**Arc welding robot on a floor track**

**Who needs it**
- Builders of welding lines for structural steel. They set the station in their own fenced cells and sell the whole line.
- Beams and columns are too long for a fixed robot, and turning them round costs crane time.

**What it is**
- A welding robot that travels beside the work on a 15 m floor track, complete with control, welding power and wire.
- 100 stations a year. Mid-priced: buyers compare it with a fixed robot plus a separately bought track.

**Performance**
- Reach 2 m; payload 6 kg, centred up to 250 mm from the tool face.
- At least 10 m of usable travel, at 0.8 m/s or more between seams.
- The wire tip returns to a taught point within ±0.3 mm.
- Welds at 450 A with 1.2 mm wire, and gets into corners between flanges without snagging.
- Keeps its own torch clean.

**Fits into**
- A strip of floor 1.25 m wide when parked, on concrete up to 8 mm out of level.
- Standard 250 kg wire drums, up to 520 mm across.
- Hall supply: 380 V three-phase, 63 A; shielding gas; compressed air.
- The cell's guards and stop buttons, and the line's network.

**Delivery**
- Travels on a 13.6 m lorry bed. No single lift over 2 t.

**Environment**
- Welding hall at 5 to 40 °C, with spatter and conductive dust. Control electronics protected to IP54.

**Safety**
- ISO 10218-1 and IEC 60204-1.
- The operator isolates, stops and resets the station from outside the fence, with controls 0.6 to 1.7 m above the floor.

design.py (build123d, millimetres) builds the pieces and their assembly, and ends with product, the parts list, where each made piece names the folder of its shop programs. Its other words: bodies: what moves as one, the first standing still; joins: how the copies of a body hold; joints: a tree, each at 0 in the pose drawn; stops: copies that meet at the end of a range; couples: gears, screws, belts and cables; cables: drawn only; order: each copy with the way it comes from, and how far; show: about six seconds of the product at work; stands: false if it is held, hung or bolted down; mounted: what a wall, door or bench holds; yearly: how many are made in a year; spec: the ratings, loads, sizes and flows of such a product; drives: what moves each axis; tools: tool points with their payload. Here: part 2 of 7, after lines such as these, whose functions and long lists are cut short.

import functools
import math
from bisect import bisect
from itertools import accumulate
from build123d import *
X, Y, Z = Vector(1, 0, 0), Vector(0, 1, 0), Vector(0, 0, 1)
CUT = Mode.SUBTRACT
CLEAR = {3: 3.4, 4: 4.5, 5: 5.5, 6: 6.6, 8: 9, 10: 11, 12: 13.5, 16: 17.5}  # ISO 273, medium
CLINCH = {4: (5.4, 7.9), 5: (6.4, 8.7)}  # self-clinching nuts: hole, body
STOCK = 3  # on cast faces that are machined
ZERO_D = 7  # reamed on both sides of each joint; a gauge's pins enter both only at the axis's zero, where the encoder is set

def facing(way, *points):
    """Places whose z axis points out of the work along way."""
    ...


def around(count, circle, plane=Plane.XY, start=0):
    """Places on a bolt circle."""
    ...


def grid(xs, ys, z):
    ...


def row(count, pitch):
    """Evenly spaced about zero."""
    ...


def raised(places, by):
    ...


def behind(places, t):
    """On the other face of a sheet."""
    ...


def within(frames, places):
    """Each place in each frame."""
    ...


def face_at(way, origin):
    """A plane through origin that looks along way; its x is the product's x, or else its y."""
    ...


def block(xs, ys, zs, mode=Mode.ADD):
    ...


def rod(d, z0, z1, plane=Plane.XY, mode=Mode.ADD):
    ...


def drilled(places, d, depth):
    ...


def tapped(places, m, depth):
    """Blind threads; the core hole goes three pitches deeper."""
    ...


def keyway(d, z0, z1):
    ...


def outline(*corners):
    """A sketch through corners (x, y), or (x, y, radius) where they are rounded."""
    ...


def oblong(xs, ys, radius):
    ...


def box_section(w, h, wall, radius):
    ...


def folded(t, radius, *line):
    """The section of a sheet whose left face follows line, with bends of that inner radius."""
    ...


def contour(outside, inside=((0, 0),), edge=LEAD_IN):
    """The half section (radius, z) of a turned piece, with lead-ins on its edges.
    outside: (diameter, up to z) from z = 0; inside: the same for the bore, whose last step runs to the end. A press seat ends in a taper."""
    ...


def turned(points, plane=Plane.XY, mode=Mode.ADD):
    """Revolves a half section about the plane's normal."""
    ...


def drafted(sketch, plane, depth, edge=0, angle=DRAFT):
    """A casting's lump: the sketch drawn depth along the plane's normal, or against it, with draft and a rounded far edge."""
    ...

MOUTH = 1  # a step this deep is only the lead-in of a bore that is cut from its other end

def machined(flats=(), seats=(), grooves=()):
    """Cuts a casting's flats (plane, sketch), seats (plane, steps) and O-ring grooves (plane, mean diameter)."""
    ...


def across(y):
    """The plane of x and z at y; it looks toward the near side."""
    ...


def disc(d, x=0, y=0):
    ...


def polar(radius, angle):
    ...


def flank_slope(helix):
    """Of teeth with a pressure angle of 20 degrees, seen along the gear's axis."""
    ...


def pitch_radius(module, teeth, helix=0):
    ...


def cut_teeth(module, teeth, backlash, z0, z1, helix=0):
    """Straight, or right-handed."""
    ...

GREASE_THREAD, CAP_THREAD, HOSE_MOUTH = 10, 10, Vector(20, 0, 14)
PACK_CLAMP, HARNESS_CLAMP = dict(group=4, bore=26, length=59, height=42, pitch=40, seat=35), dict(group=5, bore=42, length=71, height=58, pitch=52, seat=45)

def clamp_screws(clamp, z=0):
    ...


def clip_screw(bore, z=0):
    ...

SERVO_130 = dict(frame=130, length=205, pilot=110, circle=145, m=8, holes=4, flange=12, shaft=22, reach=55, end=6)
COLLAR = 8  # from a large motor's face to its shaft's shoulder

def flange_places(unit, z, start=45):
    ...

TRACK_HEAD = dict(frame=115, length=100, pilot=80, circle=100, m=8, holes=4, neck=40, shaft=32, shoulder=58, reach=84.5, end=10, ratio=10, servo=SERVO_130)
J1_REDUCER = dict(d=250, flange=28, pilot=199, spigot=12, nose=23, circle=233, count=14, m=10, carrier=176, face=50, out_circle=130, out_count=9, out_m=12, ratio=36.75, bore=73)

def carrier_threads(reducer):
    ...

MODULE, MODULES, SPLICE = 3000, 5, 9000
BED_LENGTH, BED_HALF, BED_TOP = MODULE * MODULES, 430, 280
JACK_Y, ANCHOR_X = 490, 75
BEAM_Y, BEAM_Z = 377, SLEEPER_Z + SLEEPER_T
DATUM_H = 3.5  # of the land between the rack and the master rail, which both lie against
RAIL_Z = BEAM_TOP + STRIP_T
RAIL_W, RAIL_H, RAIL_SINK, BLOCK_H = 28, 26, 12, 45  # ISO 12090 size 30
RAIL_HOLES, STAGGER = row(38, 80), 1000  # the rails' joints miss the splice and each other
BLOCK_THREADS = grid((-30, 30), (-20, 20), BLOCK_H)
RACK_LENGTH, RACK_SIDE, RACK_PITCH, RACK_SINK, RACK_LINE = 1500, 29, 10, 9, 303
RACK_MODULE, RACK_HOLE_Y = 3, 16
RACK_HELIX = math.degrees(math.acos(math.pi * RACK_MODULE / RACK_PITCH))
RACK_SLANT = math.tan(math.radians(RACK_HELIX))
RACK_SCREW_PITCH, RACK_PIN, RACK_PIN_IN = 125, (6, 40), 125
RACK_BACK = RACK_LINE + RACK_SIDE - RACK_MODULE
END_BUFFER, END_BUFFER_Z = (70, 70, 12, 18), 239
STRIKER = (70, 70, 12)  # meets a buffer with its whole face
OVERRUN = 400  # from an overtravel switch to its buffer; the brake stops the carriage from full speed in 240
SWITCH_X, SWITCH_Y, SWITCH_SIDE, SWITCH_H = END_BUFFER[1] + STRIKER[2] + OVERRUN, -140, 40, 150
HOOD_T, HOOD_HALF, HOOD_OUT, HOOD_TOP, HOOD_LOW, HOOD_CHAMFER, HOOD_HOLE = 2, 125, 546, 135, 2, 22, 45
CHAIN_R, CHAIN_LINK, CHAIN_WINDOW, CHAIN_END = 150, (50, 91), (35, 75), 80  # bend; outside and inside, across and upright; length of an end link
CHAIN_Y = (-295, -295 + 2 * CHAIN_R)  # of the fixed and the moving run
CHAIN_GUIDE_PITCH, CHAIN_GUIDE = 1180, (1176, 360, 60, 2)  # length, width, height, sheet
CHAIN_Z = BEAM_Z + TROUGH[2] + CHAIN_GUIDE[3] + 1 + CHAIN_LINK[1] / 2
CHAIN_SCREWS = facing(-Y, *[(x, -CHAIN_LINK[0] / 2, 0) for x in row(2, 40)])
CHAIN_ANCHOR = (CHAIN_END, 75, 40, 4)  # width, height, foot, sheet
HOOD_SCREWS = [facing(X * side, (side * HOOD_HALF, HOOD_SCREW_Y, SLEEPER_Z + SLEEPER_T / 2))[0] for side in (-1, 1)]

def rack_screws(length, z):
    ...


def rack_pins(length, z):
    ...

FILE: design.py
def make_foot_hood():
    back, flat = BED_HALF + 1, HOOD_HALF - 2 * HOOD_T
    knee, brow = HOOD_TOP - HOOD_CHAMFER, HOOD_OUT - HOOD_CHAMFER
    with BuildPart() as hood:
        extrude(Plane.YZ * folded(HOOD_T, HOOD_T, (back, HOOD_TOP), (brow, HOOD_TOP), (HOOD_OUT, knee), (HOOD_OUT, HOOD_LOW)), flat, both=True)
        extrude(Pos(0, 0, HOOD_LOW) * folded(HOOD_T, HOOD_T, (-HOOD_HALF, back), (-HOOD_HALF, HOOD_OUT), (HOOD_HALF, HOOD_OUT), (HOOD_HALF, back)), knee - 6 - HOOD_LOW)
        cheek = outline((back, HOOD_LOW), (HOOD_OUT - 2 * HOOD_T, HOOD_LOW), (HOOD_OUT - 2 * HOOD_T, knee + 2 * HOOD_T), (brow, HOOD_TOP), (back, HOOD_TOP))
        for x in (-HOOD_HALF, HOOD_HALF - HOOD_T):
            extrude(Plane.YZ.offset(x) * cheek, HOOD_T)
        drilled(grid([0], [JACK_Y - 2], HOOD_TOP), HOOD_HOLE, HOOD_T)
        drilled(HOOD_SCREWS, CLEAR[5], HOOD_T)
    return hood.part


def make_chain_guide():
    length, width, height, t = CHAIN_GUIDE
    with BuildPart() as guide:
        extrude(Plane.YZ * folded(t, t, (width / 2, height), (width / 2, 0), (-width / 2, 0), (-width / 2, height)), length / 2, both=True)
    return guide.part


def make_chain_end():
    """An end link with its screw holes; the chain leaves it toward -x."""
    with BuildPart() as link:
        extrude(Plane.YZ * oblong(*[row(2, side) for side in CHAIN_LINK], 3), CHAIN_END / 2, both=True)
        block(row(2, CHAIN_END), *[row(2, side) for side in CHAIN_WINDOW], CUT)
        drilled(CHAIN_SCREWS, 6, CHAIN_LINK[0] / 2)
    return link.part


def make_chain_anchor():
    w, height, foot, t = CHAIN_ANCHOR
    with BuildPart() as anchor:
        extrude(Plane.YZ * folded(t, t, (foot, 0), (0, 0), (0, height)), w / 2, both=True)
        drilled(facing(Y, *[(place.position.X, t, CHAIN_LINK[1] / 2 + 1) for place in CHAIN_SCREWS]), CLEAR[6], t)
    return anchor.part


def rail_section(play):
    w, waist, h = RAIL_W / 2 + play, 10.25 + play, RAIL_H
    half = [(w, -play), (w, 0.45 * h), (waist, 0.58 * h), (waist, 0.68 * h), (w, 0.8 * h), (w, h + play)]
    return Plane.YZ * outline(*half, *[(-y, z) for y, z in half[::-1]])


def make_rail(ends=(-MODULE / 2, MODULE / 2), holes=RAIL_HOLES):
    with BuildPart() as rail:
        extrude(Pos(ends[0], 0, 0) * rail_section(0), ends[1] - ends[0], dir=X)
        places = grid([x for x in holes if ends[0] < x < ends[1]], [0], RAIL_H)
        drilled(places, CLEAR[8], RAIL_H)
        drilled(places, 14, RAIL_SINK)
    return rail.part


def make_guide_block():
    with BuildPart() as runner:
        block((-46.5, 46.5), (-30, 30), (6, BLOCK_H))
        block((-60, 60), (-29, 29), (6, BLOCK_H - 2))
        extrude(rail_section(0.1), 60, both=True, mode=CUT)
        drilled(BLOCK_THREADS, 8, 15)
    return runner.part


def make_rack(length=RACK_LENGTH):
    """The pitch line runs along x and the helical teeth point to -y; on the top face, each end lies in the middle of a gap."""
    flank, half = flank_slope(RACK_HELIX), RACK_PITCH / 4 - 0.05
    tip, root = -RACK_MODULE, 1.25 * RACK_MODULE
    tooth = [(-half - root * flank, root), (-half - tip * flank, tip), (half + tip * flank, tip), (half + root * flank, root)]
    teeth = [(x + dx, y) for x in row(length // RACK_PITCH + 4, RACK_PITCH) for dx, y in tooth]
    end, back = length / 2, RACK_BACK - RACK_LINE
    with BuildPart() as rack:
        extrude(Pos(0, 0, RACK_SIDE) * outline(*teeth, (teeth[-1][0], back), (teeth[0][0], back)), RACK_SIDE * math.hypot(1, RACK_SLANT), dir=(RACK_SLANT, 0, -1))
        block((-end, end), (tip - 1, back + 1), (-1, RACK_SIDE + 1), Mode.INTERSECT)
        drilled(rack_screws(length, RACK_SIDE), CLEAR[8], RACK_SIDE)
        drilled(rack_screws(length, RACK_SIDE), 14, RACK_SINK)
        drilled(rack_pins(length, RACK_SIDE), RACK_PIN[0], RACK_SIDE)
    return rack.part


# ---------------------------------------------------------------- carriage and pedestal: x from axis 1, z from the deck's top

ARM_X = 6765
DECK_X, DECK_HALF, DECK_T = (-275, 2195), 410, 25
# A pad under the deck for each guide block, milled after welding; the far blocks lie against a shoulder. Length, width, stock
BLOCK_PAD, BLOCK_PAD_T, PAD_SHOULDER = (110, 60, 10), 5, 10
SEAT_T = DECK_T + BLOCK_PAD_T
DECK_Z = RAIL_Z + BLOCK_H + SEAT_T
BLOCKS_X = (-200, -30, 200, 1150, 2120)
DECK_WINDOWS, DECK_WINDOW_Y = ((745, 1245), (1485, 1945)), (-50, 300)
DECK_DUCT, DECK_GROMMET = (312, 28), (102, 112, 122, DECK_T)  # for the arm's cables; bore, hole, flange and plate
# The hose pack goes straight up through deck, pedestal and axis 1, and so has 0.95 m from its clamp under the deck in which to twist
PACK_DUCT, DECK_CLAMP_AT = (0, 0), Pos(130, 0, -DECK_T) * Rot(180, 0, 90)
TRAVEL = (END_BUFFER[1] + STRIKER[2] - ARM_X - DECK_X[0], BED_LENGTH - END_BUFFER[1] - STRIKER[2] - ARM_X - DECK_X[1])
PINION_TEETH, PINION_W, FELT_TEETH = 28, 27, 18
DRIVE_X, DRIVE_Y = 335, RACK_LINE - pitch_radius(RACK_MODULE, PINION_TEETH, RACK_HELIX)  # behind the pedestal, where it lifts out past the arm's base
FELT_X, FELT_Y = 465, RACK_LINE - pitch_radius(RACK_MODULE, FELT_TEETH, RACK_HELIX)
DRIVE_PLATE, DRIVE_HOLE = (176, 126, 12), ((-52, 52), (-61, 52))
DRIVE_SCREWS, DRIVE_WASHER = grid((-74, 74), (-40, 40), DRIVE_PLATE[2]), (10.5, 25, 4)
ADJUSTER, ADJUSTER_Y = (70, 20, 15), 340
ADJUSTER_SCREWS = grid((-22, 22), [0], ADJUSTER[2])
PUMP_X, PUMP_Y, PUMP_BRACKET = -130, 288, (70, 225, 70, 5)  # width, height, foot, sheet
PUMP_FOOT_SCREWS = grid([50], (-18, 18), PUMP_BRACKET[3])
PUMP_Z, PUMP = 140, (60, 110, 55)
OIL_WAYS = grid([sum(BLOCKS_X[:2]) / 2], (-BEAM_Y, BEAM_Y), 0)  # for the hoses that join the guide blocks of each side
FLAG, FLAG_Y = (OVERRUN + SWITCH_SIDE, 68, 45, 3), SWITCH_Y + SWITCH_SIDE / 2 + 6  # width, drop, foot, sheet; it covers the switch right up to the buffer
FLAGS_X = (DECK_X[0] + FLAG[0] / 2, DECK_X[1] - FLAG[0] / 2)
FLAG_SCREWS = facing(-Z, *[(x, 28, -FLAG[3]) for x in row(2, 300)])
TOW_X, TOW = 670, (CHAIN_END, 148, 45, 4)  # where the energy chain is fast to the deck; width, drop, foot, sheet
TOW_Y = CHAIN_Y[1] - CHAIN_LINK[0] / 2 - TOW[3]
CHAIN_FIXED_X = round(ARM_X + TOW_X + sum(TRAVEL) / 2, -1)  # at the middle of the travel
CHAIN_RUNS = (TRAVEL[1] - TRAVEL[0]) / 2 + 200  # both straight runs together
CHAIN_LOOP_X = (CHAIN_FIXED_X + ARM_X + TOW_X - CHAIN_END - CHAIN_RUNS) / 2  # where they end, as the carriage stands
TOW_SCREWS = facing(-Z, *[(x, 28, -TOW[3]) for x in (-30, 30)])
GUARD_X, GUARD_Y, GUARD_DROP, GUARD_FLANGE, GUARD_T = (270, 515), (185, 292), 71, 30, 2  # round both pinions
GUARD_SCREWS = facing(-Z, *[(sum(GUARD_X) / 2 + x, GUARD_Y[0] - 16, -GUARD_T) for x in row(2, 180)])
FOOT_SIDE, FOOT_T, FOOT_BOLT = 490, 20, 215
COLUMN, COLUMN_H = (300, 300, 10, 20), 245
TOP_SIDE, TOP_STOCK, TOP_T, TOP_HOLE = 380, 25, 24.5, 200
ARM_Z = DECK_Z + FOOT_T + COLUMN_H + TOP_T
ARM_BOLT, ARM_DOWEL = 165, (105, 178)
FOOT_SCREWS = grid((-FOOT_BOLT, FOOT_BOLT), (-FOOT_BOLT, FOOT_BOLT), FOOT_T) + grid((-FOOT_BOLT, FOOT_BOLT), [0], FOOT_T)[1:]
ARM_DOWELS = [(-ARM_DOWEL[1], ARM_DOWEL[0]), (-ARM_DOWEL[0], -ARM_DOWEL[1])]
CLEANER_ARM, CLEANER_ARM_Z = (60, 80, 4, 8), 132
POST, POST_X, POST_H, CLEANER_TILT = (60, 60, 4, 8), -700, 355, 14
POST_Z = CLEANER_ARM_Z - CLEANER_ARM[1] / 2
GUSSET, GUSSET_T = 140, 6
SHELF_X, SHELF_HALF, SHELF_T = (-150, 90), 80, 6
CLEANER = (140, 144, 330)
# Reamer and wire cutter stand on a ledge on the cleaner's far side, open above; a vee takes the nozzle. The ledge's x, depth and z, and the reamer's x
REAMER_LEDGE, REAMER_X, REAMER = ((-10, 66), 64, (110, 200)), 18, (15, 9, 35)  # and its blade: outside, inside, height
REAMER_AT = Pos(REAMER_X, CLEANER[1] / 2 + 36, REAMER_LEDGE[2][1])
CLEANER_SCREWS = grid((-80, 80), (-55, 55), 6)
CROSS_TUBE, CROSS_HALF, CROSS_X = (160, 110, 6, 12), 250, (630, 1365, 2065)
CROSS_SCREW_Y, ACCESS, CROSS_DUCT = (-195, 195), 22, 70  # the welder's cables go down through the rear tube


def make_deck():
    with BuildPart() as deck:
        extrude(oblong(DECK_X, (-DECK_HALF, DECK_HALF), 10), -DECK_T)
        for xs in DECK_WINDOWS:
            extrude(oblong(xs, DECK_WINDOW_Y, 50), -DECK_T, mode=CUT)
        extrude(Pos(DRIVE_X, DRIVE_Y) * oblong(*DRIVE_HOLE, 10), -DECK_T, mode=CUT)
        drilled([Pos(DECK_DUCT), Pos(PACK_DUCT)], DECK_GROMMET[1], DECK_T)
        drilled(within(grid(BLOCKS_X, (-BEAM_Y, BEAM_Y), -BLOCK_H), BLOCK_THREADS) + OIL_WAYS, CLEAR[8], DECK_T)
        drilled(raised(FOOT_SCREWS, -FOOT_T), 16, DECK_T)
        drilled(within(Pos(DRIVE_X, DRIVE_Y, -DRIVE_PLATE[2]), DRIVE_SCREWS) + grid(CROSS_X, CROSS_SCREW_Y, 0) + grid([FELT_X], [FELT_Y], 0), 10, DECK_T)
        drilled(within(Pos(DRIVE_X, ADJUSTER_Y, -ADJUSTER[2]), ADJUSTER_SCREWS), 8, DECK_T)
        drilled(within(Pos(PUMP_X, PUMP_Y, -PUMP_BRACKET[3]), PUMP_FOOT_SCREWS), 6, DECK_T)
        tapped(within([Pos(x, FLAG_Y, FLAG[3] - DECK_T) for x in FLAGS_X], FLAG_SCREWS) + within(Pos(TOW_X, TOW_Y, TOW[3] - DECK_T), TOW_SCREWS), 6, 12)
        tapped(within(Pos(0, 0, GUARD_T - DECK_T), GUARD_SCREWS) + within(DECK_CLAMP_AT, clamp_screws(PACK_CLAMP)), 6, 12)
    return deck.part


def make_block_pad(master=False):
    """It lies on the deck with z = 0."""
    length, width, _ = BLOCK_PAD
    with BuildPart() as pad:
        block(row(2, length), row(2, width), (0, BLOCK_PAD_T))
        if master:
            block(row(2, length), (-width / 2 - PAD_SHOULDER, -width / 2), (0, BLOCK_PAD_T + DATUM_H))
        drilled(raised(BLOCK_THREADS, BLOCK_PAD_T - BLOCK_H), CLEAR[8], BLOCK_PAD_T)
    return pad.part


def make_striker():
    with BuildPart() as striker:
        with BuildSketch():
            RectangleRounded(*STRIKER[:2], 6)
        extrude(amount=STRIKER[2])
    return striker.part


TRACK_BACKLASH = 0.15
TRACK_PINION_BLANK = contour([(2 * (RACK_LINE - DRIVE_Y + RACK_MODULE), PINION_W)], [(TRACK_HEAD["shaft"], 0)])


def make_track_pinion():
    with BuildPart() as pinion:
        turned(TRACK_PINION_BLANK)
        cut_teeth(RACK_MODULE, PINION_TEETH, TRACK_BACKLASH, 0, PINION_W, RACK_HELIX)
        keyway(TRACK_HEAD["shaft"], 0, PINION_W)
    return pinion.part


FELT_DROP = BLOCK_H + SEAT_T - DECK_T - 2  # from the deck's underside to the felt pinion's


def make_felt_pinion():
    with BuildPart() as pinion:
        rod(2 * (RACK_LINE - FELT_Y + RACK_MODULE), 0, PINION_W - 2)
        cut_teeth(RACK_MODULE, FELT_TEETH, 0.2, 0, PINION_W - 2, RACK_HELIX)
        rod(12.1, 0, PINION_W, mode=CUT)
    return pinion.part


def make_felt_axle():
    with BuildPart() as axle:
        rod(20, -FELT_DROP - 4, -FELT_DROP - 0.1)
        rod(12, -FELT_DROP - 1, 0)
        rod(20, PINION_W - 1.9 - FELT_DROP, 0)
        rod(10, 0, 15)
    return axle.part


def make_drive_plate():
    w, d, t = DRIVE_PLATE
    with BuildPart() as plate:
        with BuildSketch():
            RectangleRounded(w, d, 6)
            Circle(TRACK_HEAD["pilot"] / 2, mode=CUT)
            with Locations(*[place.position - Z * t for place in DRIVE_SCREWS]):
                SlotOverall(18, 12, rotation=90, mode=CUT)  # to set the mesh
        extrude(amount=t)
        drilled(flange_places(TRACK_HEAD, t), CLEAR[8], t)
        tapped(facing(Y, (0, d / 2, t / 2)), 6, 16)
    return plate.part


def make_adjuster():
    w, d, h = ADJUSTER
    with BuildPart() as adjuster:
        block((-w / 2, w / 2), (-d / 2, d / 2), (0, h))
        drilled(ADJUSTER_SCREWS, CLEAR[8], h)
        drilled(facing(Y, (0, d / 2, DRIVE_PLATE[2] / 2)), CLEAR[6], d)
    return adjuster.part


def ear_places(size, z=0):
    """The two screws of a unit (width, height, depth) that hangs by an ear above and one below."""
    return grid([0], (-size[1] / 2 - 8, size[1] / 2 + 8), z)


EAR_T = 2


def make_wall_unit(size):
    """A drive, supply, contactor or pump in its case, with a terminal strip on its front."""
    w, h, d = size
    with BuildPart() as unit:
        extrude(oblong((-w / 2, w / 2), (-h / 2, h / 2), 3), d - 8)
        block((-w / 2, w / 2), (-h / 2 - 16, h / 2 + 16), (0, EAR_T))
        block((-0.3 * w, 0.3 * w), (-0.45 * h, 0), (0, d))
        drilled(ear_places(size, EAR_T), CLEAR[5], EAR_T)
    return unit.part


PUMP_AT = Location(Plane(origin=(PUMP_BRACKET[3], 0, PUMP_Z), x_dir=Y, z_dir=X))


def make_pump_bracket():
    w, h, foot, t = PUMP_BRACKET
    with BuildPart() as bracket:
        extrude(Plane.XZ * folded(t, t, (foot, 0), (0, 0), (0, h)), w / 2, both=True)
        drilled(PUMP_FOOT_SCREWS, CLEAR[6], t)
        drilled(within(PUMP_AT, ear_places(PUMP)), 5, t)
    return bracket.part


def hanger(size, screws):
    """A bent tab that hangs under the deck."""
    w, drop, foot, t = size
    extrude(Plane.YZ * folded(t, t, (0, -drop), (0, 0), (foot, 0)), w / 2, both=True)
    drilled(screws, CLEAR[6], t)


def make_switch_flag():
    with BuildPart() as flag:
        hanger(FLAG, FLAG_SCREWS)
    return flag.part


def make_chain_tow():
    with BuildPart() as tow:
        hanger(TOW, TOW_SCREWS)
        drilled(facing(-Y, *[(place.position.X, 0, CHAIN_Z - DECK_Z + DECK_T) for place in CHAIN_SCREWS]), CLEAR[6], TOW[3])  # for the chain's end link
    return tow.part


def make_pinion_guard():
    """A pan that is open only to the rack; its flange lies under the deck, at z = 0."""
    (left, right), (wall, edge), t = GUARD_X, GUARD_Y, GUARD_T
    with BuildPart() as guard:
        extrude(Plane.YZ.offset(left + 3 * t) * folded(t, t, (wall - GUARD_FLANGE, 0), (wall + t, 0), (wall + t, t - GUARD_DROP), (edge, t - GUARD_DROP)), right - left - 6 * t)
        extrude(Pos(0, 0, 3 * t - GUARD_DROP) * folded(t, t, (right, edge), (right, wall), (left, wall), (left, edge)), GUARD_DROP - 6 * t)
        drilled(GUARD_SCREWS, CLEAR[6], t)
    return guard.part


def make_pedestal_foot():
    with BuildPart() as foot:
        with BuildSketch():
            RectangleRounded(FOOT_SIDE, FOOT_SIDE, 10)
            Circle(DECK_GROMMET[2] / 2 + 5, mode=CUT)
        extrude(amount=FOOT_T)
        drilled(FOOT_SCREWS, CLEAR[16], FOOT_T)
    return foot.part


def make_pedestal_column():
    with BuildPart() as column:
        extrude(box_section(*COLUMN), COLUMN_H)
    return column.part


def make_pedestal_top():
    with BuildPart() as top:
        with BuildSketch():
            RectangleRounded(TOP_SIDE, TOP_SIDE, 15)
            Circle(TOP_HOLE / 2, mode=CUT)
        extrude(amount=TOP_T)
        drilled(grid((-ARM_BOLT, ARM_BOLT), (-ARM_BOLT, ARM_BOLT), TOP_T), 16, TOP_T)
        drilled(facing(Z, *[(x, y, TOP_T) for x, y in ARM_DOWELS]), 10, 15)
    return top.part


CLEANER_ARM_LENGTH = -POST_X - POST[0] / 2 - COLUMN[0] / 2


def make_cleaner_arm():
    with BuildPart() as arm:
        extrude(Plane.YZ * box_section(*CLEANER_ARM), CLEANER_ARM_LENGTH)
    return arm.part


POST_HOLE = 20
POST_HOLES = facing(-Y, (0, -POST[1] / 2, POST_H - 40)) + facing(-X, (-POST[0] / 2, 0, 40))


def make_cleaner_post():
    with BuildPart() as post:
        extrude(box_section(*POST), POST_H + POST[0])
        split(bisect_by=Plane(Pos(0, 0, POST_H) * Rot(0, -CLEANER_TILT, 0)), keep=Keep.BOTTOM)
        drilled(POST_HOLES, POST_HOLE, POST[2])
    return post.part


def make_cleaner_gusset():
    with BuildPart() as gusset:
        extrude(Plane.XZ * outline((0, 0), (GUSSET, 0), (GUSSET, 10), (10, GUSSET), (0, GUSSET)), GUSSET_T / 2, both=True)
    return gusset.part


def make_cleaner_shelf():
    """It runs out in front as a drip lip."""
    with BuildPart() as shelf:
        extrude(Plane.XZ * folded(SHELF_T, 12, (SHELF_X[1], 0), (SHELF_X[0] + 35, 0), (SHELF_X[0] - 5, 23)), SHELF_HALF, both=True)
        drilled(raised(CLEANER_SCREWS, SHELF_T - 6), 6, SHELF_T)
    return shelf.part


def make_torch_cleaner():
    w, d, h = CLEANER
    with BuildPart() as cleaner:
        with BuildSketch():
            RectangleRounded(w, d, 5)
        extrude(amount=h)
        block((-w / 2 - 18, w / 2 + 18), (-d / 2, d / 2), (0, 6))
        drilled(CLEANER_SCREWS, CLEAR[6], 6)
        xs, out, (low, high) = REAMER_LEDGE
        extrude(Pos(0, 0, low) * oblong(xs, (0, d / 2 + out), 5), high - low)
        rod(REAMER[0], 0, REAMER[2], Plane(REAMER_AT))
        rod(REAMER[1], 0, REAMER[2], Plane(REAMER_AT), CUT)
        root = NOZZLE[0] / math.sqrt(2)
        extrude(REAMER_AT * Pos(0, 0, 50) * outline((-20, -40), (20, -40), (20, 14 - root), (14, 14 - root), (0, -root), (-14, 14 - root), (-20, 14 - root)), 20)
        for y in (d / 2 + 31, d / 2 + 45):  # the cutter's jaws
            block((xs[1] - 20, xs[1] - 4), (y, y + 10), (high, high + 12))
    return cleaner.part


# ---------------------------------------------------------------- tray, cabinets, drum and mast

TRAY_X, TRAY_Y, TRAY_T = (645, 2331), (-CROSS_HALF, 470), 8
TRAY_Z = CROSS_TUBE[1] + TRAY_T
RIM, FRONT_RIM_Y, FAR_RIM_LENGTH = (80, 80, 3, 6), -95, 1270
FRONT_RIM_LENGTH = TRAY_Y[1] - RIM[0] - FRONT_RIM_Y
SKIRT_T, SKIRT_X, SKIRT_RAMP, SKIRT_Z = 4, 720, (1875, 2025), (40, 128, 196)  # z: lower edge, low top, high top
SLOT_W, SLANT, SLANT_X, SLANT_Z, LEVEL_SLOT = 12, (115, 32), (2005, 2065, 2125), 153, (2068, 82, 200)
SHELL_T, SHELL_RETURN, CABINET_FLOOR_T = 2, 30, 3
# The cable entry in each floor has its place, its hole, and a circle of holes that grip one cable each
CONTROL_LANES = {"axis 7 power": 12, "pump": 5, "cameras": 8, "motors": 24, "cleaner": 8, "encoders": 12, "network": 8, "limits": 5, "safety": 12, "earth": 6, "power": 20, "welder bus": 6, "welder supply": 18, "welder stop": 5, "axis 7 encoder": 6}
WELDER_LANES = {"hose pack": 26, "welder supply": 18, "gas": 10, "welder bus": 6, "welder stop": 5, "work lead": 18}
# The controller's opening has a 25 rim all round: the shell's returns, and a rail above and below. 20 screws press the panel's gasket of closed-cell EPDM foam to two thirds
PANEL_RAIL, PANEL_FOAM = 25, 3
CONTROL = dict(w=525, d=423, h=935, gap=2, screws=7, at=Pos(995, -28, TRAY_Z), duct=(150, 110), hole=130, circle=96, lanes=CONTROL_LANES)
WELDER = dict(w=695, d=250, h=908, gap=0, screws=4, at=Pos(2063, 107, TRAY_Z) * Rot(0, 0, -90), duct=(302, 2), hole=70, circle=40, lanes=WELDER_LANES)
ENTRY_LIP = 8
MOUNT_T, MOUNT_Y = 3, -170  # the controller's mounting plate
LARGE_DRIVE, SMALL_DRIVE, COMPUTER, SUPPLY, CONTACTOR, MAINS_FILTER = (100, 190, 180), (50, 160, 150), (200, 160, 80), (159, 97, 38), (45, 80, 90), (60, 190, 90)
TERMINALS, BREAKER, WELDER_CONTACTOR, PROTECTOR = (160, 50, 48), (54, 85, 75), (55, 85, 110), (100, 50, 70)
TRANSFORMER, COOLER, SOURCE = (240, 150, 220), (520, 170, 280), (520, 170, 540)
TRANSFORMER_AT, COOLER_IN = Pos(-75, 60, CABINET_FLOOR_T), Pos(-20, -37, CABINET_FLOOR_T)
SOURCE_TOP = CABINET_FLOOR_T + COOLER[2] + SOURCE[2]
SAFETY_BOARD, BATTERY_BOARD, BOARD_T, BOARD_EDGE = (210, 140), (90, 60), 1.6, 5
BATTERY_PLUG, CELL_Y, CELL_PEG = (-22, 22), -8, (23.24, 6, 2.64)  # the AA holder's two pegs: x, y and diameter
SAFETY_TERMINALS = {  # along the board's edges
    **{name: (x, 62) for name, x in (("stop", -78), ("cell stops", -51), ("guard", -24), ("limits", 24), ("release", 51), ("reset", 76))},
    **{name: (x, -62) for name, x in (("supply", -83), ("computer", -62), ("welder", -41), ("drives", -20), ("contactor 1", 20), ("contactor 2", 40), ("welder contactor", 60), ("feedback", 80))},
    **{name: (-97, y) for name, y in (("mode", 37), ("enabling", 8))},
    **{name: (97, y) for name, y in (("start", 40), ("mode signal", -40))},
}
FAN, FAN_DEPTH, FANS_AT, STOP_AT, MAIN_SWITCH_AT = 120, 38, ((-75, 760), (75, 760)), (-185, 780), (185, 780)  # in the service panels
STOP_BLOCK, MAIN_SWITCH_BLOCK = (32, 44, 50), (64, 64, 75)
# The controller is shut to IP54. Its 400 W leave by a heat exchanger (20 W/K) and the walls (12 W/K), at 13 K over the hall
EXCHANGER, EXCHANGER_Z, EXCHANGER_PORT = (250, 380, 120), 700, 110
EXCHANGER_SCREWS, EXCHANGER_PORTS = grid(row(2, EXCHANGER[0] - 30), row(2, EXCHANGER[1] - 30), 0), grid([0], row(2, 220), 0)
HATCH, HATCH_Z, HATCH_LAP, GASKET_T, GASKET_GAP = (450, 330), 325, 24, 2, 1.7  # over breakers, contactors, terminals and safety board; no wire hangs on it
HATCH_SCREWS = [Pos(x, y) for x in row(3, (HATCH[0] - 20) / 2) for y in row(3, (HATCH[1] - 20) / 2) if x or y]
# Power source and cooler draw 1,000 m3/h of hall air through the welder's far end; a baffle keeps their exhaust (4 kW, 12 K warmer) on the panel's side.
VENT_W, VENT_PITCH, FAN_SLOTS, BAFFLE_X = 10, 18, (9, 12, 8), -255  # the fans' slots: count, pitch, width
INTAKE, EXHAUST, EXHAUST_X = (42, 170, 430), (32, 230, 360), (-110, 150)  # count, length, and height of the middle
DRUM_AT, DRUM_D, DRUM_H, HOOD_H, DRUM_RING = (1610, 25), 470, 615, 372, (30, 5)
DRUM_SEAT, DRUM_SCREW = 524, (8, 35)  # the ring takes wire drums up to the usual 520, and three screws grip the foot rim
DRUM_SCREWS = [Rot(0, 0, angle) * facing(X, (DRUM_D / 2 + DRUM_SCREW[1], 0, DRUM_RING[0] / 2))[0] for angle in (50, 170, 290)]
DRUM_RING_ARC = 340
MAST_AT, MAST, MAST_H, MAST_FOOT = (1350, 340), (40, 40, 3, 6), 1913, (120, 90, 10)
MAST_SCREWS, LOCK_WASHER = grid((-45, 45), (-30, 30), MAST_FOOT[2]), (8.7, 13.5, 2)
MAST_PIN_D, MAST_PLUG, MAST_PIN_OUT, MAST_KNOB_DOWN = 20, 130, 125, 80
JIB_D, JIB_WALL, JIB_LENGTH, JIB_UP, JIB_TURN = 30, 2, 365, 62, -46
JIB_ENDS = (-20, JIB_LENGTH + 15)
JIB_HOLES = {0: MAST_PIN_D + 0.25, JIB_LENGTH: CLEAR[8]}


def on_mount(z, *xs):
    return [Location(Plane(origin=(x, MOUNT_Y, z), x_dir=-X, z_dir=Y)) for x in xs]


WALL_UNITS = {
    "Large servo drive": (LARGE_DRIVE, on_mount(795, *row(4, 110))),
    "Small servo drive": (SMALL_DRIVE, on_mount(575, -215, -160, -105)),
    "Motion computer": (COMPUTER, on_mount(575, 150)),
    "Circuit protector": (PROTECTOR, on_mount(520, -15)),
    "24 V supply": (SUPPLY, on_mount(395, -170)),
    "Contactor": (CONTACTOR, on_mount(395, -58, 2)),
    "Terminal strip": (TERMINALS, on_mount(270, 95)),
    "Motor terminals": (TERMINALS, on_mount(175, 95)),
    "Welder breaker": (BREAKER, on_mount(255, -205)),
    "Welder contactor": (WELDER_CONTACTOR, on_mount(255, -25)),
    "Breaker": (BREAKER, on_mount(255, -145, -85)),
    "Mains filter": (MAINS_FILTER, on_mount(170, 215)),
}
SAFETY_BOARD_AT, TRACK_BATTERY_AT = on_mount(395, 145)[0], on_mount(620, -15)[0]


def unit_screws(z=0):
    return [screw for size, places in WALL_UNITS.values() for screw in within(places, ear_places(size, z))]


def board_holes(size, z=0):
    """In the corners, and at the middle of a long board's edges."""
    count = 2 + (size[0] > 150)
    return grid(row(count, (size[0] - 2 * BOARD_EDGE) / (count - 1)), row(2, size[1] - 2 * BOARD_EDGE), z)


def make_board(size):
    with BuildPart() as board:
        with BuildSketch():
            Rectangle(*size)
        extrude(amount=BOARD_T)
        drilled(board_holes(size, BOARD_T), 3.2, BOARD_T)
    return board.part

def make_battery_board():
    x, y, d = CELL_PEG
    with BuildPart() as board:
        add(make_board(BATTERY_BOARD))
        drilled(facing(Z, *[(side * x, CELL_Y - side * y, BOARD_T) for side in (-1, 1)]), d, BOARD_T)
    return board.part


def make_cross_tube():
    w, h, wall, _ = CROSS_TUBE
    with BuildPart() as tube:
        extrude(Plane.XZ * Pos(0, h / 2) * box_section(*CROSS_TUBE), CROSS_HALF, both=True)
        drilled(grid([0], CROSS_SCREW_Y, h), CROSS_DUCT, wall)
        drilled(grid([0], CROSS_SCREW_Y, wall), CLEAR[10], wall)
    return tube.part


def cabinet_screws(cabinet):
    return grid(row(2, cabinet["w"] - 70), row(2, cabinet["d"] - 130), CABINET_FLOOR_T)


def make_tray_floor():
    (front, rear), (near, far) = TRAY_X, TRAY_Y
    with BuildPart() as floor:
        extrude(Pos(0, 0, TRAY_Z) * outline((front, near), (rear, near, SKIRT_T), (rear, far), (front, far)), -TRAY_T)
        drilled(grid(CROSS_X[1:], CROSS_SCREW_Y, TRAY_Z), ACCESS, TRAY_T)
        for cabinet, unit, at in ((CONTROL, TRANSFORMER, TRANSFORMER_AT), (WELDER, COOLER, COOLER_IN)):
            drilled(within(cabinet["at"], raised(cabinet_screws(cabinet) + within(at, foot_places(unit)), -CABINET_FLOOR_T)), 6, TRAY_T)
            drilled([cabinet["at"] * Pos(cabinet["duct"])], cabinet["hole"] + ENTRY_LIP + 2, TRAY_T)
        drilled(within(Pos(*MAST_AT, TRAY_Z - MAST_FOOT[2]), MAST_SCREWS), 8, TRAY_T)
    return floor.part


def make_rim(length):
    with BuildPart() as rim:
        extrude(Plane.YZ * box_section(*RIM), length)
    return rim.part


def make_tray_skirt():
    low, mid, high = SKIRT_Z
    near, rear = TRAY_Y[0] - SKIRT_T, TRAY_X[1] + SKIRT_T
    with BuildPart() as skirt:
        extrude(Pos(0, 0, low) * folded(SKIRT_T, SKIRT_T, (rear, TRAY_Y[1]), (rear, near), (SKIRT_X, near)), high - low)
        with BuildSketch(across(near)):
            add(outline((SKIRT_X, mid - 24), (SKIRT_X + 36, mid), (SKIRT_RAMP[0], mid), (SKIRT_RAMP[1], high), (SKIRT_X, high)))
            with Locations(*[(x, SLANT_Z) for x in SLANT_X]):
                SlotOverall(SLANT[0], SLOT_W, rotation=SLANT[1])
            with Locations(LEVEL_SLOT[:2]):
                SlotOverall(LEVEL_SLOT[2], SLOT_W)
        extrude(amount=-SKIRT_T, mode=CUT)
    return skirt.part


def return_nuts(cabinet):
    """The places of the panel's screws on the shell's open side, which looks along +y."""
    count = cabinet["screws"]
    return facing(Y, *[(x, cabinet["d"] / 2, cabinet["h"] / 2 + z) for x in row(2, cabinet["w"] - 36) for z in row(count, (cabinet["h"] - 80) / (count - 1))])


OPENING_X, OPENING_Z = row(2, CONTROL["w"] - 2 * SHELL_RETURN), (CABINET_FLOOR_T + PANEL_RAIL, CONTROL["h"] - SHELL_T - PANEL_RAIL)
PANEL_RAILS = [face_at(Y, (0, CONTROL["d"] / 2, z + side * PANEL_RAIL / 2)).location for z, side in zip(OPENING_Z, (-1, 1))]
RAIL_NUTS = grid(row(3, 122), [0], 0)


def panel_nuts(cabinet):
    return return_nuts(cabinet) + within(PANEL_RAILS, RAIL_NUTS) * (cabinet is CONTROL)


def panel_screws(cabinet):
    return raised(panel_nuts(cabinet), cabinet["gap"] + SHELL_T)


def panel_outline(cabinet):
    return oblong(row(2, cabinet["w"] - 8), (2, cabinet["h"] - 2), 3)


def make_panel_rail():
    with BuildPart() as rail:
        block(OPENING_X, row(2, PANEL_RAIL), (-SHELL_T, 0))
        drilled(RAIL_NUTS, CLINCH[4][0], SHELL_T)
    return rail.part


def make_panel_gasket():
    with BuildPart() as gasket:
        with BuildSketch(across(CONTROL["d"] / 2)):
            add(panel_outline(CONTROL))
            add(oblong(OPENING_X, OPENING_Z, 3), mode=CUT)
        extrude(amount=-PANEL_FOAM)
        drilled(raised(panel_nuts(CONTROL), PANEL_FOAM), CLEAR[4], PANEL_FOAM)
    return gasket.part


def vents(sizes, xs):
    count, length, middle = sizes
    with BuildSketch(mode=Mode.PRIVATE) as slots:
        with Locations(*[(x, middle + dz) for x in xs for dz in row(count, VENT_PITCH)]):
            SlotOverall(length, VENT_W)
    return slots.sketch


def make_cabinet_shell(cabinet):
    x, y = cabinet["w"] / 2, cabinet["d"] / 2
    with BuildPart() as shell:
        wrap = folded(SHELL_T, SHELL_T, (x - SHELL_RETURN, y), (x, y), (x, -y), (-x, -y), (-x, y), (SHELL_RETURN - x, y))
        extrude(Pos(0, 0, CABINET_FLOOR_T) * wrap, cabinet["h"] - CABINET_FLOOR_T - SHELL_T)
        drilled(return_nuts(cabinet), CLINCH[4][0], SHELL_T)
        if cabinet is WELDER:
            extrude(Plane.YZ.offset(-x) * vents(INTAKE, [0]), SHELL_T, mode=CUT)
    return shell.part


def make_cabinet_lid(cabinet):
    with BuildPart() as lid:
        with BuildSketch():
            RectangleRounded(cabinet["w"], cabinet["d"], 2 * SHELL_T)
        extrude(amount=SHELL_T)
    return lid.part


def foot_places(size, z=0):
    """The four screws of a unit (length, width, height) that stands on a flange at each end."""
    return grid(row(2, size[0] + 24), row(2, size[1] - 100), z)


def make_cabinet_floor(cabinet, unit, at):
    with BuildPart() as floor:
        with BuildSketch():
            RectangleRounded(cabinet["w"], cabinet["d"], 2 * SHELL_T)
            with Locations(cabinet["duct"]):
                Circle(cabinet["hole"] / 2, mode=CUT)
        extrude(amount=CABINET_FLOOR_T)
        drilled(cabinet_screws(cabinet) + within(at, foot_places(unit)), CLEAR[6], CABINET_FLOOR_T)
    return floor.part


def lane(cabinet, name):
    """Where a cable passes its cabinet's entry, from the entry's middle."""
    shares, k = [d + 4 for d in cabinet["lanes"].values()], list(cabinet["lanes"]).index(name)
    return Vector(polar(cabinet["circle"] / 2, 360 * (sum(shares[:k]) + (shares[k] - shares[0]) / 2) / sum(shares)))


def make_cable_entry(cabinet):
    hole = cabinet["hole"]
    with BuildPart() as entry:
        turned(contour([(hole + ENTRY_LIP, 3), (hole, 3 + CABINET_FLOOR_T), (hole + ENTRY_LIP, 12)]), Plane.XY.offset(-3))
        for name, d in cabinet["lanes"].items():
            drilled([Pos(lane(cabinet, name) + Z * 9)], d + 0.2, 12)
    return entry.part


def make_control_floor():
    return make_cabinet_floor(CONTROL, TRANSFORMER, TRANSFORMER_AT)


def make_welder_floor():
    return make_cabinet_floor(WELDER, COOLER, COOLER_IN)


def on_panel(x, z, cabinet=CONTROL):
    return Location(Plane(origin=(x, cabinet["d"] / 2 + cabinet["gap"] + SHELL_T, z), x_dir=-X, z_dir=Y))


def fans(cabinet):
    return [on_panel(*at, cabinet) for at in FANS_AT]


FAN_SCREWS = grid(row(2, 105), row(2, 105), 0)


EXCHANGER_AT, HATCH_AT = on_panel(0, EXCHANGER_Z), on_panel(0, HATCH_Z)


def hatch_outline(inset=0):
    return oblong(*[row(2, side - 2 * inset) for side in HATCH], 8)


def make_service_panel(cabinet):
    y, (count, pitch, width) = cabinet["d"] / 2 + cabinet["gap"], FAN_SLOTS
    with BuildPart() as panel:
        with BuildSketch(across(y)):
            add(panel_outline(cabinet))
            if cabinet is CONTROL:
                add(Pos(0, HATCH_Z) * hatch_outline(HATCH_LAP), mode=CUT)
                with Locations(STOP_AT, MAIN_SWITCH_AT):
                    Circle(11.25, mode=CUT)  # IEC 60947-5-1, 22 mm
            else:
                add(vents(EXHAUST, EXHAUST_X), mode=CUT)
                for dz in row(count, pitch):
                    with Locations(*[(x, z + dz) for x, z in FANS_AT]):
                        SlotOverall(2 * math.sqrt(56**2 - dz**2), width, mode=CUT)
        extrude(amount=-SHELL_T)
        drilled(panel_screws(cabinet), CLEAR[4], SHELL_T)
        if cabinet is CONTROL:
            drilled(within(HATCH_AT, HATCH_SCREWS), CLINCH[4][0], SHELL_T)
            drilled(within(EXCHANGER_AT, EXCHANGER_SCREWS), CLEAR[5], SHELL_T)
            drilled(within(EXCHANGER_AT, EXCHANGER_PORTS), EXCHANGER_PORT, SHELL_T)
        else:
            drilled(within(fans(cabinet), FAN_SCREWS), CLEAR[4], SHELL_T)
    return panel.part


def make_hatch():
    with BuildPart() as hatch:
        extrude(hatch_outline(), SHELL_T)
        drilled(raised(HATCH_SCREWS, SHELL_T), CLEAR[4], SHELL_T)
    return hatch.part


def make_hatch_gasket():
    with BuildPart() as gasket:
        extrude(hatch_outline(), GASKET_T)
        extrude(hatch_outline(HATCH_LAP), GASKET_T, mode=CUT)
        drilled(raised(HATCH_SCREWS, GASKET_T), CLEAR[4], GASKET_T)
    return gasket.part


def make_heat_exchanger():
    """The cabinet's air goes round through the two ports in its back, the hall's through the louvres in front; they don't mix."""
    w, h, d = EXCHANGER
    with BuildPart() as exchanger:
        extrude(oblong(row(2, w), row(2, h), 8), d)
        drilled(behind(EXCHANGER_PORTS, 0), EXCHANGER_PORT, 20)
        drilled(behind(EXCHANGER_SCREWS, 0), 5, 12)
        for port in EXCHANGER_PORTS:
            for dy in row(6, VENT_PITCH):
                block(row(2, w - 60), [port.position.Y + dy + v for v in row(2, VENT_W)], (d - 4, d), CUT)
    return exchanger.part


def make_air_baffle():
    """It closes the gap over the power source; x and y are the cabinet's y and z."""
    with BuildPart() as baffle:
        block((SHELL_T - WELDER["d"] / 2, WELDER["d"] / 2 - 1), (SOURCE_TOP + 1, WELDER["h"] - SHELL_T), (0, SHELL_T))
    return baffle.part


def make_panel_baffle():
    """It stands on the welder's panel and closes the gap beside power source and cooler."""
    with BuildPart() as baffle:
        block((COOLER_IN.position.Y + SOURCE[1] / 2 + 1, WELDER["d"] / 2), (CABINET_FLOOR_T + 1, SOURCE_TOP), (0, SHELL_T))
    return baffle.part


def make_mounting_plate():
    half = CONTROL["w"] / 2 - SHELL_T
    with BuildPart() as plate:
        block((-half, half), (MOUNT_Y - MOUNT_T, MOUNT_Y), (40, CONTROL["h"] - 12))
        drilled(unit_screws(), CLINCH[5][0], MOUNT_T)
        drilled(within(SAFETY_BOARD_AT, board_holes(SAFETY_BOARD)) + within(TRACK_BATTERY_AT, board_holes(BATTERY_BOARD)), 3, MOUNT_T)
    return plate.part


FOOT_FLANGE = 3


def make_floor_unit(size, carries=False):
    """A transformer, cooler or power source in its case; one that carries another has its threads on top."""
    w, d, h = size
    with BuildPart() as unit:
        extrude(oblong((-w / 2, w / 2), (-d / 2, d / 2), 8), h)
        block((-w / 2 - 22, w / 2 + 22), (8 - d / 2, d / 2 - 8), (0, FOOT_FLANGE))
        drilled(foot_places(size, FOOT_FLANGE), CLEAR[6], FOOT_FLANGE)
        if carries:
            block((-w / 2 - 22, w / 2 + 22), (8 - d / 2, d / 2 - 8), (h - 8, h))
            drilled(foot_places(size, h), 6, 8)
    return unit.part


def make_fan():
    """It hangs behind z = 0; frame, struts and hub, without the blades"""
    with BuildPart() as fan:
        extrude(oblong((-FAN / 2, FAN / 2), (-FAN / 2, FAN / 2), 6), -FAN_DEPTH)
        rod(FAN - 6, -FAN_DEPTH, 0, mode=CUT)
        rod(45, -FAN_DEPTH, -4)
        for xs, ys in ((row(2, FAN), (-3, 3)), ((-3, 3), row(2, FAN))):
            block(xs, ys, (-FAN_DEPTH, 4 - FAN_DEPTH))
        drilled(FAN_SCREWS, 4, 12)
    return fan.part


def make_panel_button(head):
    """A 22 mm operator; the panel's face lies on z = 0."""
    with BuildPart() as button:
        turned([(0, -14), (11, -14), (11, 0), (15, 0), (15, 10), (10, 10), (10, 22), (head / 2, 22), (head / 2, 34, 6), (0, 34)])
    return button.part


def make_button_contacts(size):
    w, h, depth = size
    with BuildPart() as contacts:
        block(row(2, w), row(2, h), (-depth, -SHELL_T))
        rod(22, -14, 0, mode=CUT)
    return contacts.part


def make_wire_drum():
    with BuildPart() as drum:
        turned([(0, 0), (DRUM_D / 2, 0), (DRUM_D / 2, DRUM_H), (DRUM_D / 2 - 6, DRUM_H), (DRUM_D / 2 - 6, DRUM_H - 60), (140, DRUM_H - 60), (140, 10), (0, 10)])
    return drum.part


def make_drum_hood():
    r = DRUM_D / 2
    with BuildPart() as hood:
        turned([(r - 6, -20), (r - 6, 0), (r, 0), (24, HOOD_H, 22), (5, HOOD_H), (5, HOOD_H - 25), (30, HOOD_H - 25), (r - 9, 0), (r - 9, -20)])
    return hood.part


def make_drum_ring():
    """Rolled flat bar, open over a hand's width."""
    with BuildPart() as ring:
        with BuildSketch(Plane.XZ):
            with Locations((DRUM_SEAT / 2, 0)):
                Rectangle(DRUM_RING[1], DRUM_RING[0], align=Align.MIN)
        revolve(axis=Axis.Z, revolution_arc=DRUM_RING_ARC)
        drilled(DRUM_SCREWS, DRUM_SCREW[0], DRUM_SCREW[1])
    return ring.part


def make_mast_foot():
    with BuildPart() as foot:
        with BuildSketch():
            RectangleRounded(*MAST_FOOT[:2], 8)
        extrude(amount=MAST_FOOT[2])
        drilled(MAST_SCREWS, CLEAR[8], MAST_FOOT[2])
    return foot.part


MAST_KNOB = facing(-Y, (0, -MAST[1] / 2, MAST_H - MAST_KNOB_DOWN))


def make_mast():
    with BuildPart() as mast:
        extrude(box_section(*MAST), MAST_H)
        drilled(MAST_KNOB, CLEAR[10], MAST[2])
    return mast.part


MAST_PLUG_D = MAST[0] - 2 * MAST[2] - 0.4
MAST_PIN = contour([(MAST_PLUG_D, MAST_PLUG), (MAST[0] - 1, MAST_PLUG + 5), (MAST_PIN_D, MAST_PLUG + MAST_PIN_OUT)])


def make_mast_pin():
    with BuildPart() as pin:
        turned(MAST_PIN)
        tapped(facing(-Y, (0, -MAST_PLUG_D / 2, MAST_PLUG - MAST_KNOB_DOWN)), 10, 20)
    return pin.part


def make_tube_plug():
    """Its ribs are drawn as they lie in the tube"""
    with BuildPart() as cap:
        turned(contour([(JIB_D - 2 * JIB_WALL + 0.04, 8), (JIB_D, 11)]), Plane.XY.offset(-8))
    return cap.part


def make_jib():
    """Its root is drilled for the mast's pin, its tip for the wire conduit."""
    with BuildPart() as jib:
        rod(JIB_D, *JIB_ENDS, Plane.YZ)
        rod(JIB_D - 2 * JIB_WALL, *JIB_ENDS, Plane.YZ, CUT)
        for x, d in JIB_HOLES.items():
            drilled(grid([x], [0], JIB_D / 2), d, JIB_D)
    return jib.part


# ---------------------------------------------------------------- base and axis 1: z from the arm's foot

SHOULDER_X, SHOULDER_Z, LOWER_ARM, ELBOW_RISE, FOREARM, WRIST = -170, 510, 770, 220, 1050, 100
BASE_SIDE, BASE_FLANGE, BASE_D, BASE_TOP, BASE_SPOT = 400, 35, 390, 174, 33
BASE_WELL, BASE_FLOOR, BASE_VAULT, BASE_CEILING = 358, 64, 330, 48
BOX_X, BOX_HALF, BOX_WALL, BOX_PLATE = (193, 322), 110, 13, 6
CARRIER_Z, PILOT_DEPTH = 70, 4
CASE_Z = CARRIER_Z + J1_REDUCER["face"]
J1_REDUCER_AT = Pos(0, 0, CASE_Z) * Rot(180, 0, 0)
UNDER = face_at(-Z, (0, 0, 0))
BASE_BOLTS = grid((-ARM_BOLT, ARM_BOLT), (-ARM_BOLT, ARM_BOLT), BASE_SPOT)
CARRIER_SCREW_Z = BASE_CEILING - STOCK
BASE_DRAINS = around(4, 270, Plane.XY.offset(BASE_FLOOR), 45)  # they also hold it on the mill
BOX_MID = (BOX_X[0] + BOX_X[1]) / 2
BOX_SCREWS = facing(-Z, *[(BOX_MID + x, y, -BOX_PLATE) for x in (-40, 40) for y in row(2, 2 * BOX_HALF - BOX_WALL)], (BOX_X[1] - BOX_WALL / 2, 0, -BOX_PLATE))
BOX_SOCKETS = [(BOX_MID + x, y) for x, y in ((-22, 40), (22, 12), (22, 61))]  # encoders, motors, cameras
SOCKET_THREADS = (25, 40, 25)
# Two clips take the pull and the twist of the arm's lines off the sockets. Bore and place
BASE_CLIPS = {name: (bore, Pos(BOX_X[0] + 10, y, 0) * Rot(0, 0, turn)) for name, bore, y, turn in (("motors", 30, 12, -90), ("signals", 18, 44, 90))}
# Axis 1's grease goes in at the top, passes the reducer, gathers in a sump under it, and leaves by a hose to a cap under the box
SUMP_D, SUMP_DEPTH, SUMP_PORT_R = 100, 4, 43
SUMP_PORT, GREASE_OUTLET = Rot(0, 0, -60) * Pos(SUMP_PORT_R, 0, CARRIER_SCREW_Z) * Rot(180, 0, 0), Pos(BOX_MID - 22, -14, 0) * Rot(0, 0, 180)
ELBOW_STUD = BOX_PLATE + CAP_THREAD  # the hose has an elbow at each end
BATTERY_BOARD_AT = Pos(BOX_MID, -60, 0)
# Axes 1 to 3 have hard stops just beyond their ranges: a tough pin in a urethane sleeve meets a cast lug squarely.
# The large pin bends at 13 kN m about axis 2, four times what its drive gives. Pin and sleeve
LARGE_STOP, SMALL_STOP = dict(d=25, length=85, sleeve=40), dict(d=14, length=100, sleeve=24)
STOP_OUT, SLEEVE_L = 34, 30
STOP_R, STOP_LUG, STOP_BOSS_Z = 153, ((132, 186), (-11, 11), 120), 126
J1_ZERO = (200, -55)
SERVICE_Z, SERVICE_THREAD = 75, 32  # the socket for the box that frees the brakes by hand
SERVICE_SPOT, SERVICE_X = 50, BOX_X[1] - 4.5  # its spot face, which cleans up the drafted wall
SERVICE_SOCKET = face_at(X, (SERVICE_X, 0, SERVICE_Z)).location
TUBE_D, TUBE_BORE, TUBE_COLLAR, TUBE_TOP = 60, 54, (68, 4), 224
TUBE_FOOT = CARRIER_SCREW_Z - TUBE_COLLAR[1]
LINED_BORE, LINER_LIP = 50, (TUBE_D - 1, 5)  # a plastic liner from each end keeps the lines off the steel

BASE_CUTS = dict(
    flats=[(UNDER, oblong((-210, BOX_X[1] + 10), (-210, 210), 10)), (Plane.XY.offset(BASE_TOP), oblong((-210, BOX_X[1] + 10), (-210, 210), 10))],
    seats=[
        (UNDER, [(164, -CARRIER_SCREW_Z), (TUBE_D, -CARRIER_SCREW_Z - MOUTH)]),
        (Plane.XY, [(208, CARRIER_Z + PILOT_DEPTH), (J1_REDUCER["carrier"], CARRIER_Z), (SUMP_D, CARRIER_Z - SUMP_DEPTH), (TUBE_D, CARRIER_SCREW_Z - 1)]),
        *[(Plane(place), [(32, 0)]) for place in BASE_BOLTS],
        (Plane(SERVICE_SOCKET), [(SERVICE_SPOT, 0)]),
    ],
)


BASE_SOLE = Plane.XY.offset(-STOCK)


def base_body():
    top, half = BASE_TOP + STOCK, BASE_SIDE / 2
    with BuildPart() as body:
        add(drafted(oblong((-half, half), (-half, half), 22), BASE_SOLE, BASE_FLANGE + STOCK, 4))
        add(drafted(disc(BASE_D), BASE_SOLE, top + STOCK))
        add(drafted(oblong((BOX_X[0] - 60, BOX_X[1]), (-BOX_HALF, BOX_HALF), 15), BASE_SOLE, top + STOCK))
        add(drafted(disc(BASE_WELL), Plane.XY.offset(top), BASE_FLOOR - top, 8), mode=CUT)
        add(drafted(disc(200), Plane.XY.offset(BASE_FLOOR), CARRIER_Z + PILOT_DEPTH + STOCK - BASE_FLOOR))
        fillet([edge for edge in body.edges().filter_by(GeomType.CIRCLE) if abs(edge.radius - 100) < 0.01], 2.5)
        add(drafted(oblong(*STOP_LUG[:2], 4), Plane.XY.offset(BASE_FLOOR - 4), STOP_LUG[2] - BASE_FLOOR + 4, 2))
    return body.part


def base_hollows():
    """The outlines and heights of the vault, the connector box and the cable way between them."""
    box = oblong((BOX_X[0] + BOX_WALL, BOX_X[1] - BOX_WALL), (BOX_WALL - BOX_HALF, BOX_HALF - BOX_WALL), 14)
    return [(disc(BASE_VAULT), BASE_CEILING), (box, BASE_TOP - BOX_WALL), (oblong((BASE_VAULT / 2 - 40, BOX_MID), (-25, 80), 10), BASE_CEILING - 9)]


def base_room():
    with BuildPart() as room:
        add([drafted(sketch, BASE_SOLE, height + STOCK, 8) for sketch, height in base_hollows()])
        add(drafted(disc(156), Plane.XY.offset(BASE_CEILING), -2 * STOCK), mode=CUT)
        add(drafted(disc(TUBE_D - 2 * STOCK), Plane.XY.offset(CARRIER_SCREW_Z - STOCK), BASE_FLANGE))
    return room.part


def base_casting():
    return base_body() - base_room()


def j1_carrier_screws():
    return within(J1_REDUCER_AT, raised(carrier_threads(J1_REDUCER), CARRIER_Z - CARRIER_SCREW_Z))


def make_base():
    with BuildPart() as base:
        add(base_casting())
        machined(**BASE_CUTS)
        drilled(BASE_BOLTS, CLEAR[16], BASE_SPOT)
        drilled(facing(-Z, *[(x, y, 0) for x, y in ARM_DOWELS]), 10, 17)
        drilled(j1_carrier_screws(), CLEAR[12], CARRIER_Z - CARRIER_SCREW_Z)
        tapped(raised(BOX_SCREWS, -BOX_PLATE), 5, 12)
        drilled([SUMP_PORT], GREASE_THREAD, CARRIER_Z - SUMP_DEPTH - CARRIER_SCREW_Z)
        drilled(BASE_DRAINS, CLEAR[6], BASE_FLOOR - BASE_CEILING)
        drilled([Pos(*J1_ZERO, BASE_TOP)], ZERO_D, 8)
        drilled([SERVICE_SOCKET], SERVICE_THREAD, BOX_WALL + 1)
    return base.part


def base_clip_screws(z=0):
    return [place * clip_screw(bore, z) for bore, place in BASE_CLIPS.values()]


def make_connector_plate():
    with BuildPart() as plate:
        extrude(oblong(BOX_X, (-BOX_HALF, BOX_HALF), 15), -BOX_PLATE)
        drilled(BOX_SCREWS, CLEAR[5], BOX_PLATE)
        drilled(within(BATTERY_BOARD_AT, board_holes(BATTERY_BOARD)), 3, BOX_PLATE)
        for spot, m in zip(BOX_SOCKETS, SOCKET_THREADS):
            drilled([Pos(spot)], m, BOX_PLATE)
        drilled(base_clip_screws(), 6, BOX_PLATE)
        drilled([GREASE_OUTLET], GREASE_THREAD, BOX_PLATE)
    return plate.part


PLUG_LENGTH = 70


def make_round_connector(m):
    """A panel socket with that thread, and its keyed plug in it."""
    with BuildPart() as connector:
        with BuildSketch():
            RegularPolygon(m / 2 + 2, 6, major_radius=False)
        extrude(amount=5)
        turned(contour([(m - 4, 24), (m, 34), (m - 2, 48), (m + 3, 70), (m - 1, 92), (m - 5, PLUG_LENGTH + 32)]), Plane.XY.offset(-32))
    return connector.part


def make_service_socket():
    """Under its screw cap."""
    m = SERVICE_THREAD
    with BuildPart() as connector:
        with BuildSketch():
            RegularPolygon(m / 2 + 4, 6, major_radius=False)
        extrude(amount=5)
        turned([(0, -28), (m / 2 - 2, -28), (m / 2 - 2, -12), (m / 2, -12), (m / 2, 10), (m / 2 + 5, 10), (m / 2 + 5, 42, 3), (0, 42)])
    return connector.part


CABLE_TUBE = contour([TUBE_COLLAR, (TUBE_D + 0.08, TUBE_COLLAR[1] + CARRIER_Z - CARRIER_SCREW_Z), (TUBE_D, TUBE_TOP - TUBE_FOOT)], [(TUBE_BORE, 0)])


def make_cable_tube():
    with BuildPart() as tube:
        turned(CABLE_TUBE)
    return tube.part


TUBE_LINER = contour([LINER_LIP, (TUBE_BORE + 0.1, LINER_LIP[1] + (TUBE_TOP - TUBE_FOOT) / 2 - 0.5)], [(LINED_BORE, 0)])[:-2]
TUBE_LINER += [(LINED_BORE / 2 + r, z) for r, z in ((0, 5), (0.5, 2.5), (1.5, 1), (3, 0))]  # its mouth flares


def make_tube_liner():
    with BuildPart() as liner:
        turned(TUBE_LINER)
    return liner.part


J1_MODULE, J1_WHEEL, J1_PINION = 2, 93, 27
J1_MOTOR_X, J1_MOTOR_Z = J1_MODULE * (J1_WHEEL + J1_PINION) / 2, 213
SLEEVE_D, SLEEVE_TOP, SLEEVE_BORE, SLEEVE_CIRCLE = 122, 158, 62, 108
J1_WHEEL_Z, J1_WHEEL_W = SLEEVE_TOP - 3, 25
J1_BEARING, J1_BEARING_Z, J1_SEAL = (80, 100, 10), 190, (TUBE_D, 80, 8)
J1_SEAL_Z = J1_BEARING_Z + J1_BEARING[2] + 3
SLEEVE_THREADS = around(6, SLEEVE_CIRCLE, Plane.XY.offset(SLEEVE_TOP))
J1_WHEEL_SCREWS = around(6, SLEEVE_CIRCLE, Plane.XY.offset(J1_WHEEL_W))
J1_PINION_L, J1_PINION_W = SERVO_130["reach"] - COLLAR + 0.5, 24
J1_PINION_Z = J1_MOTOR_Z - COLLAR - J1_PINION_L
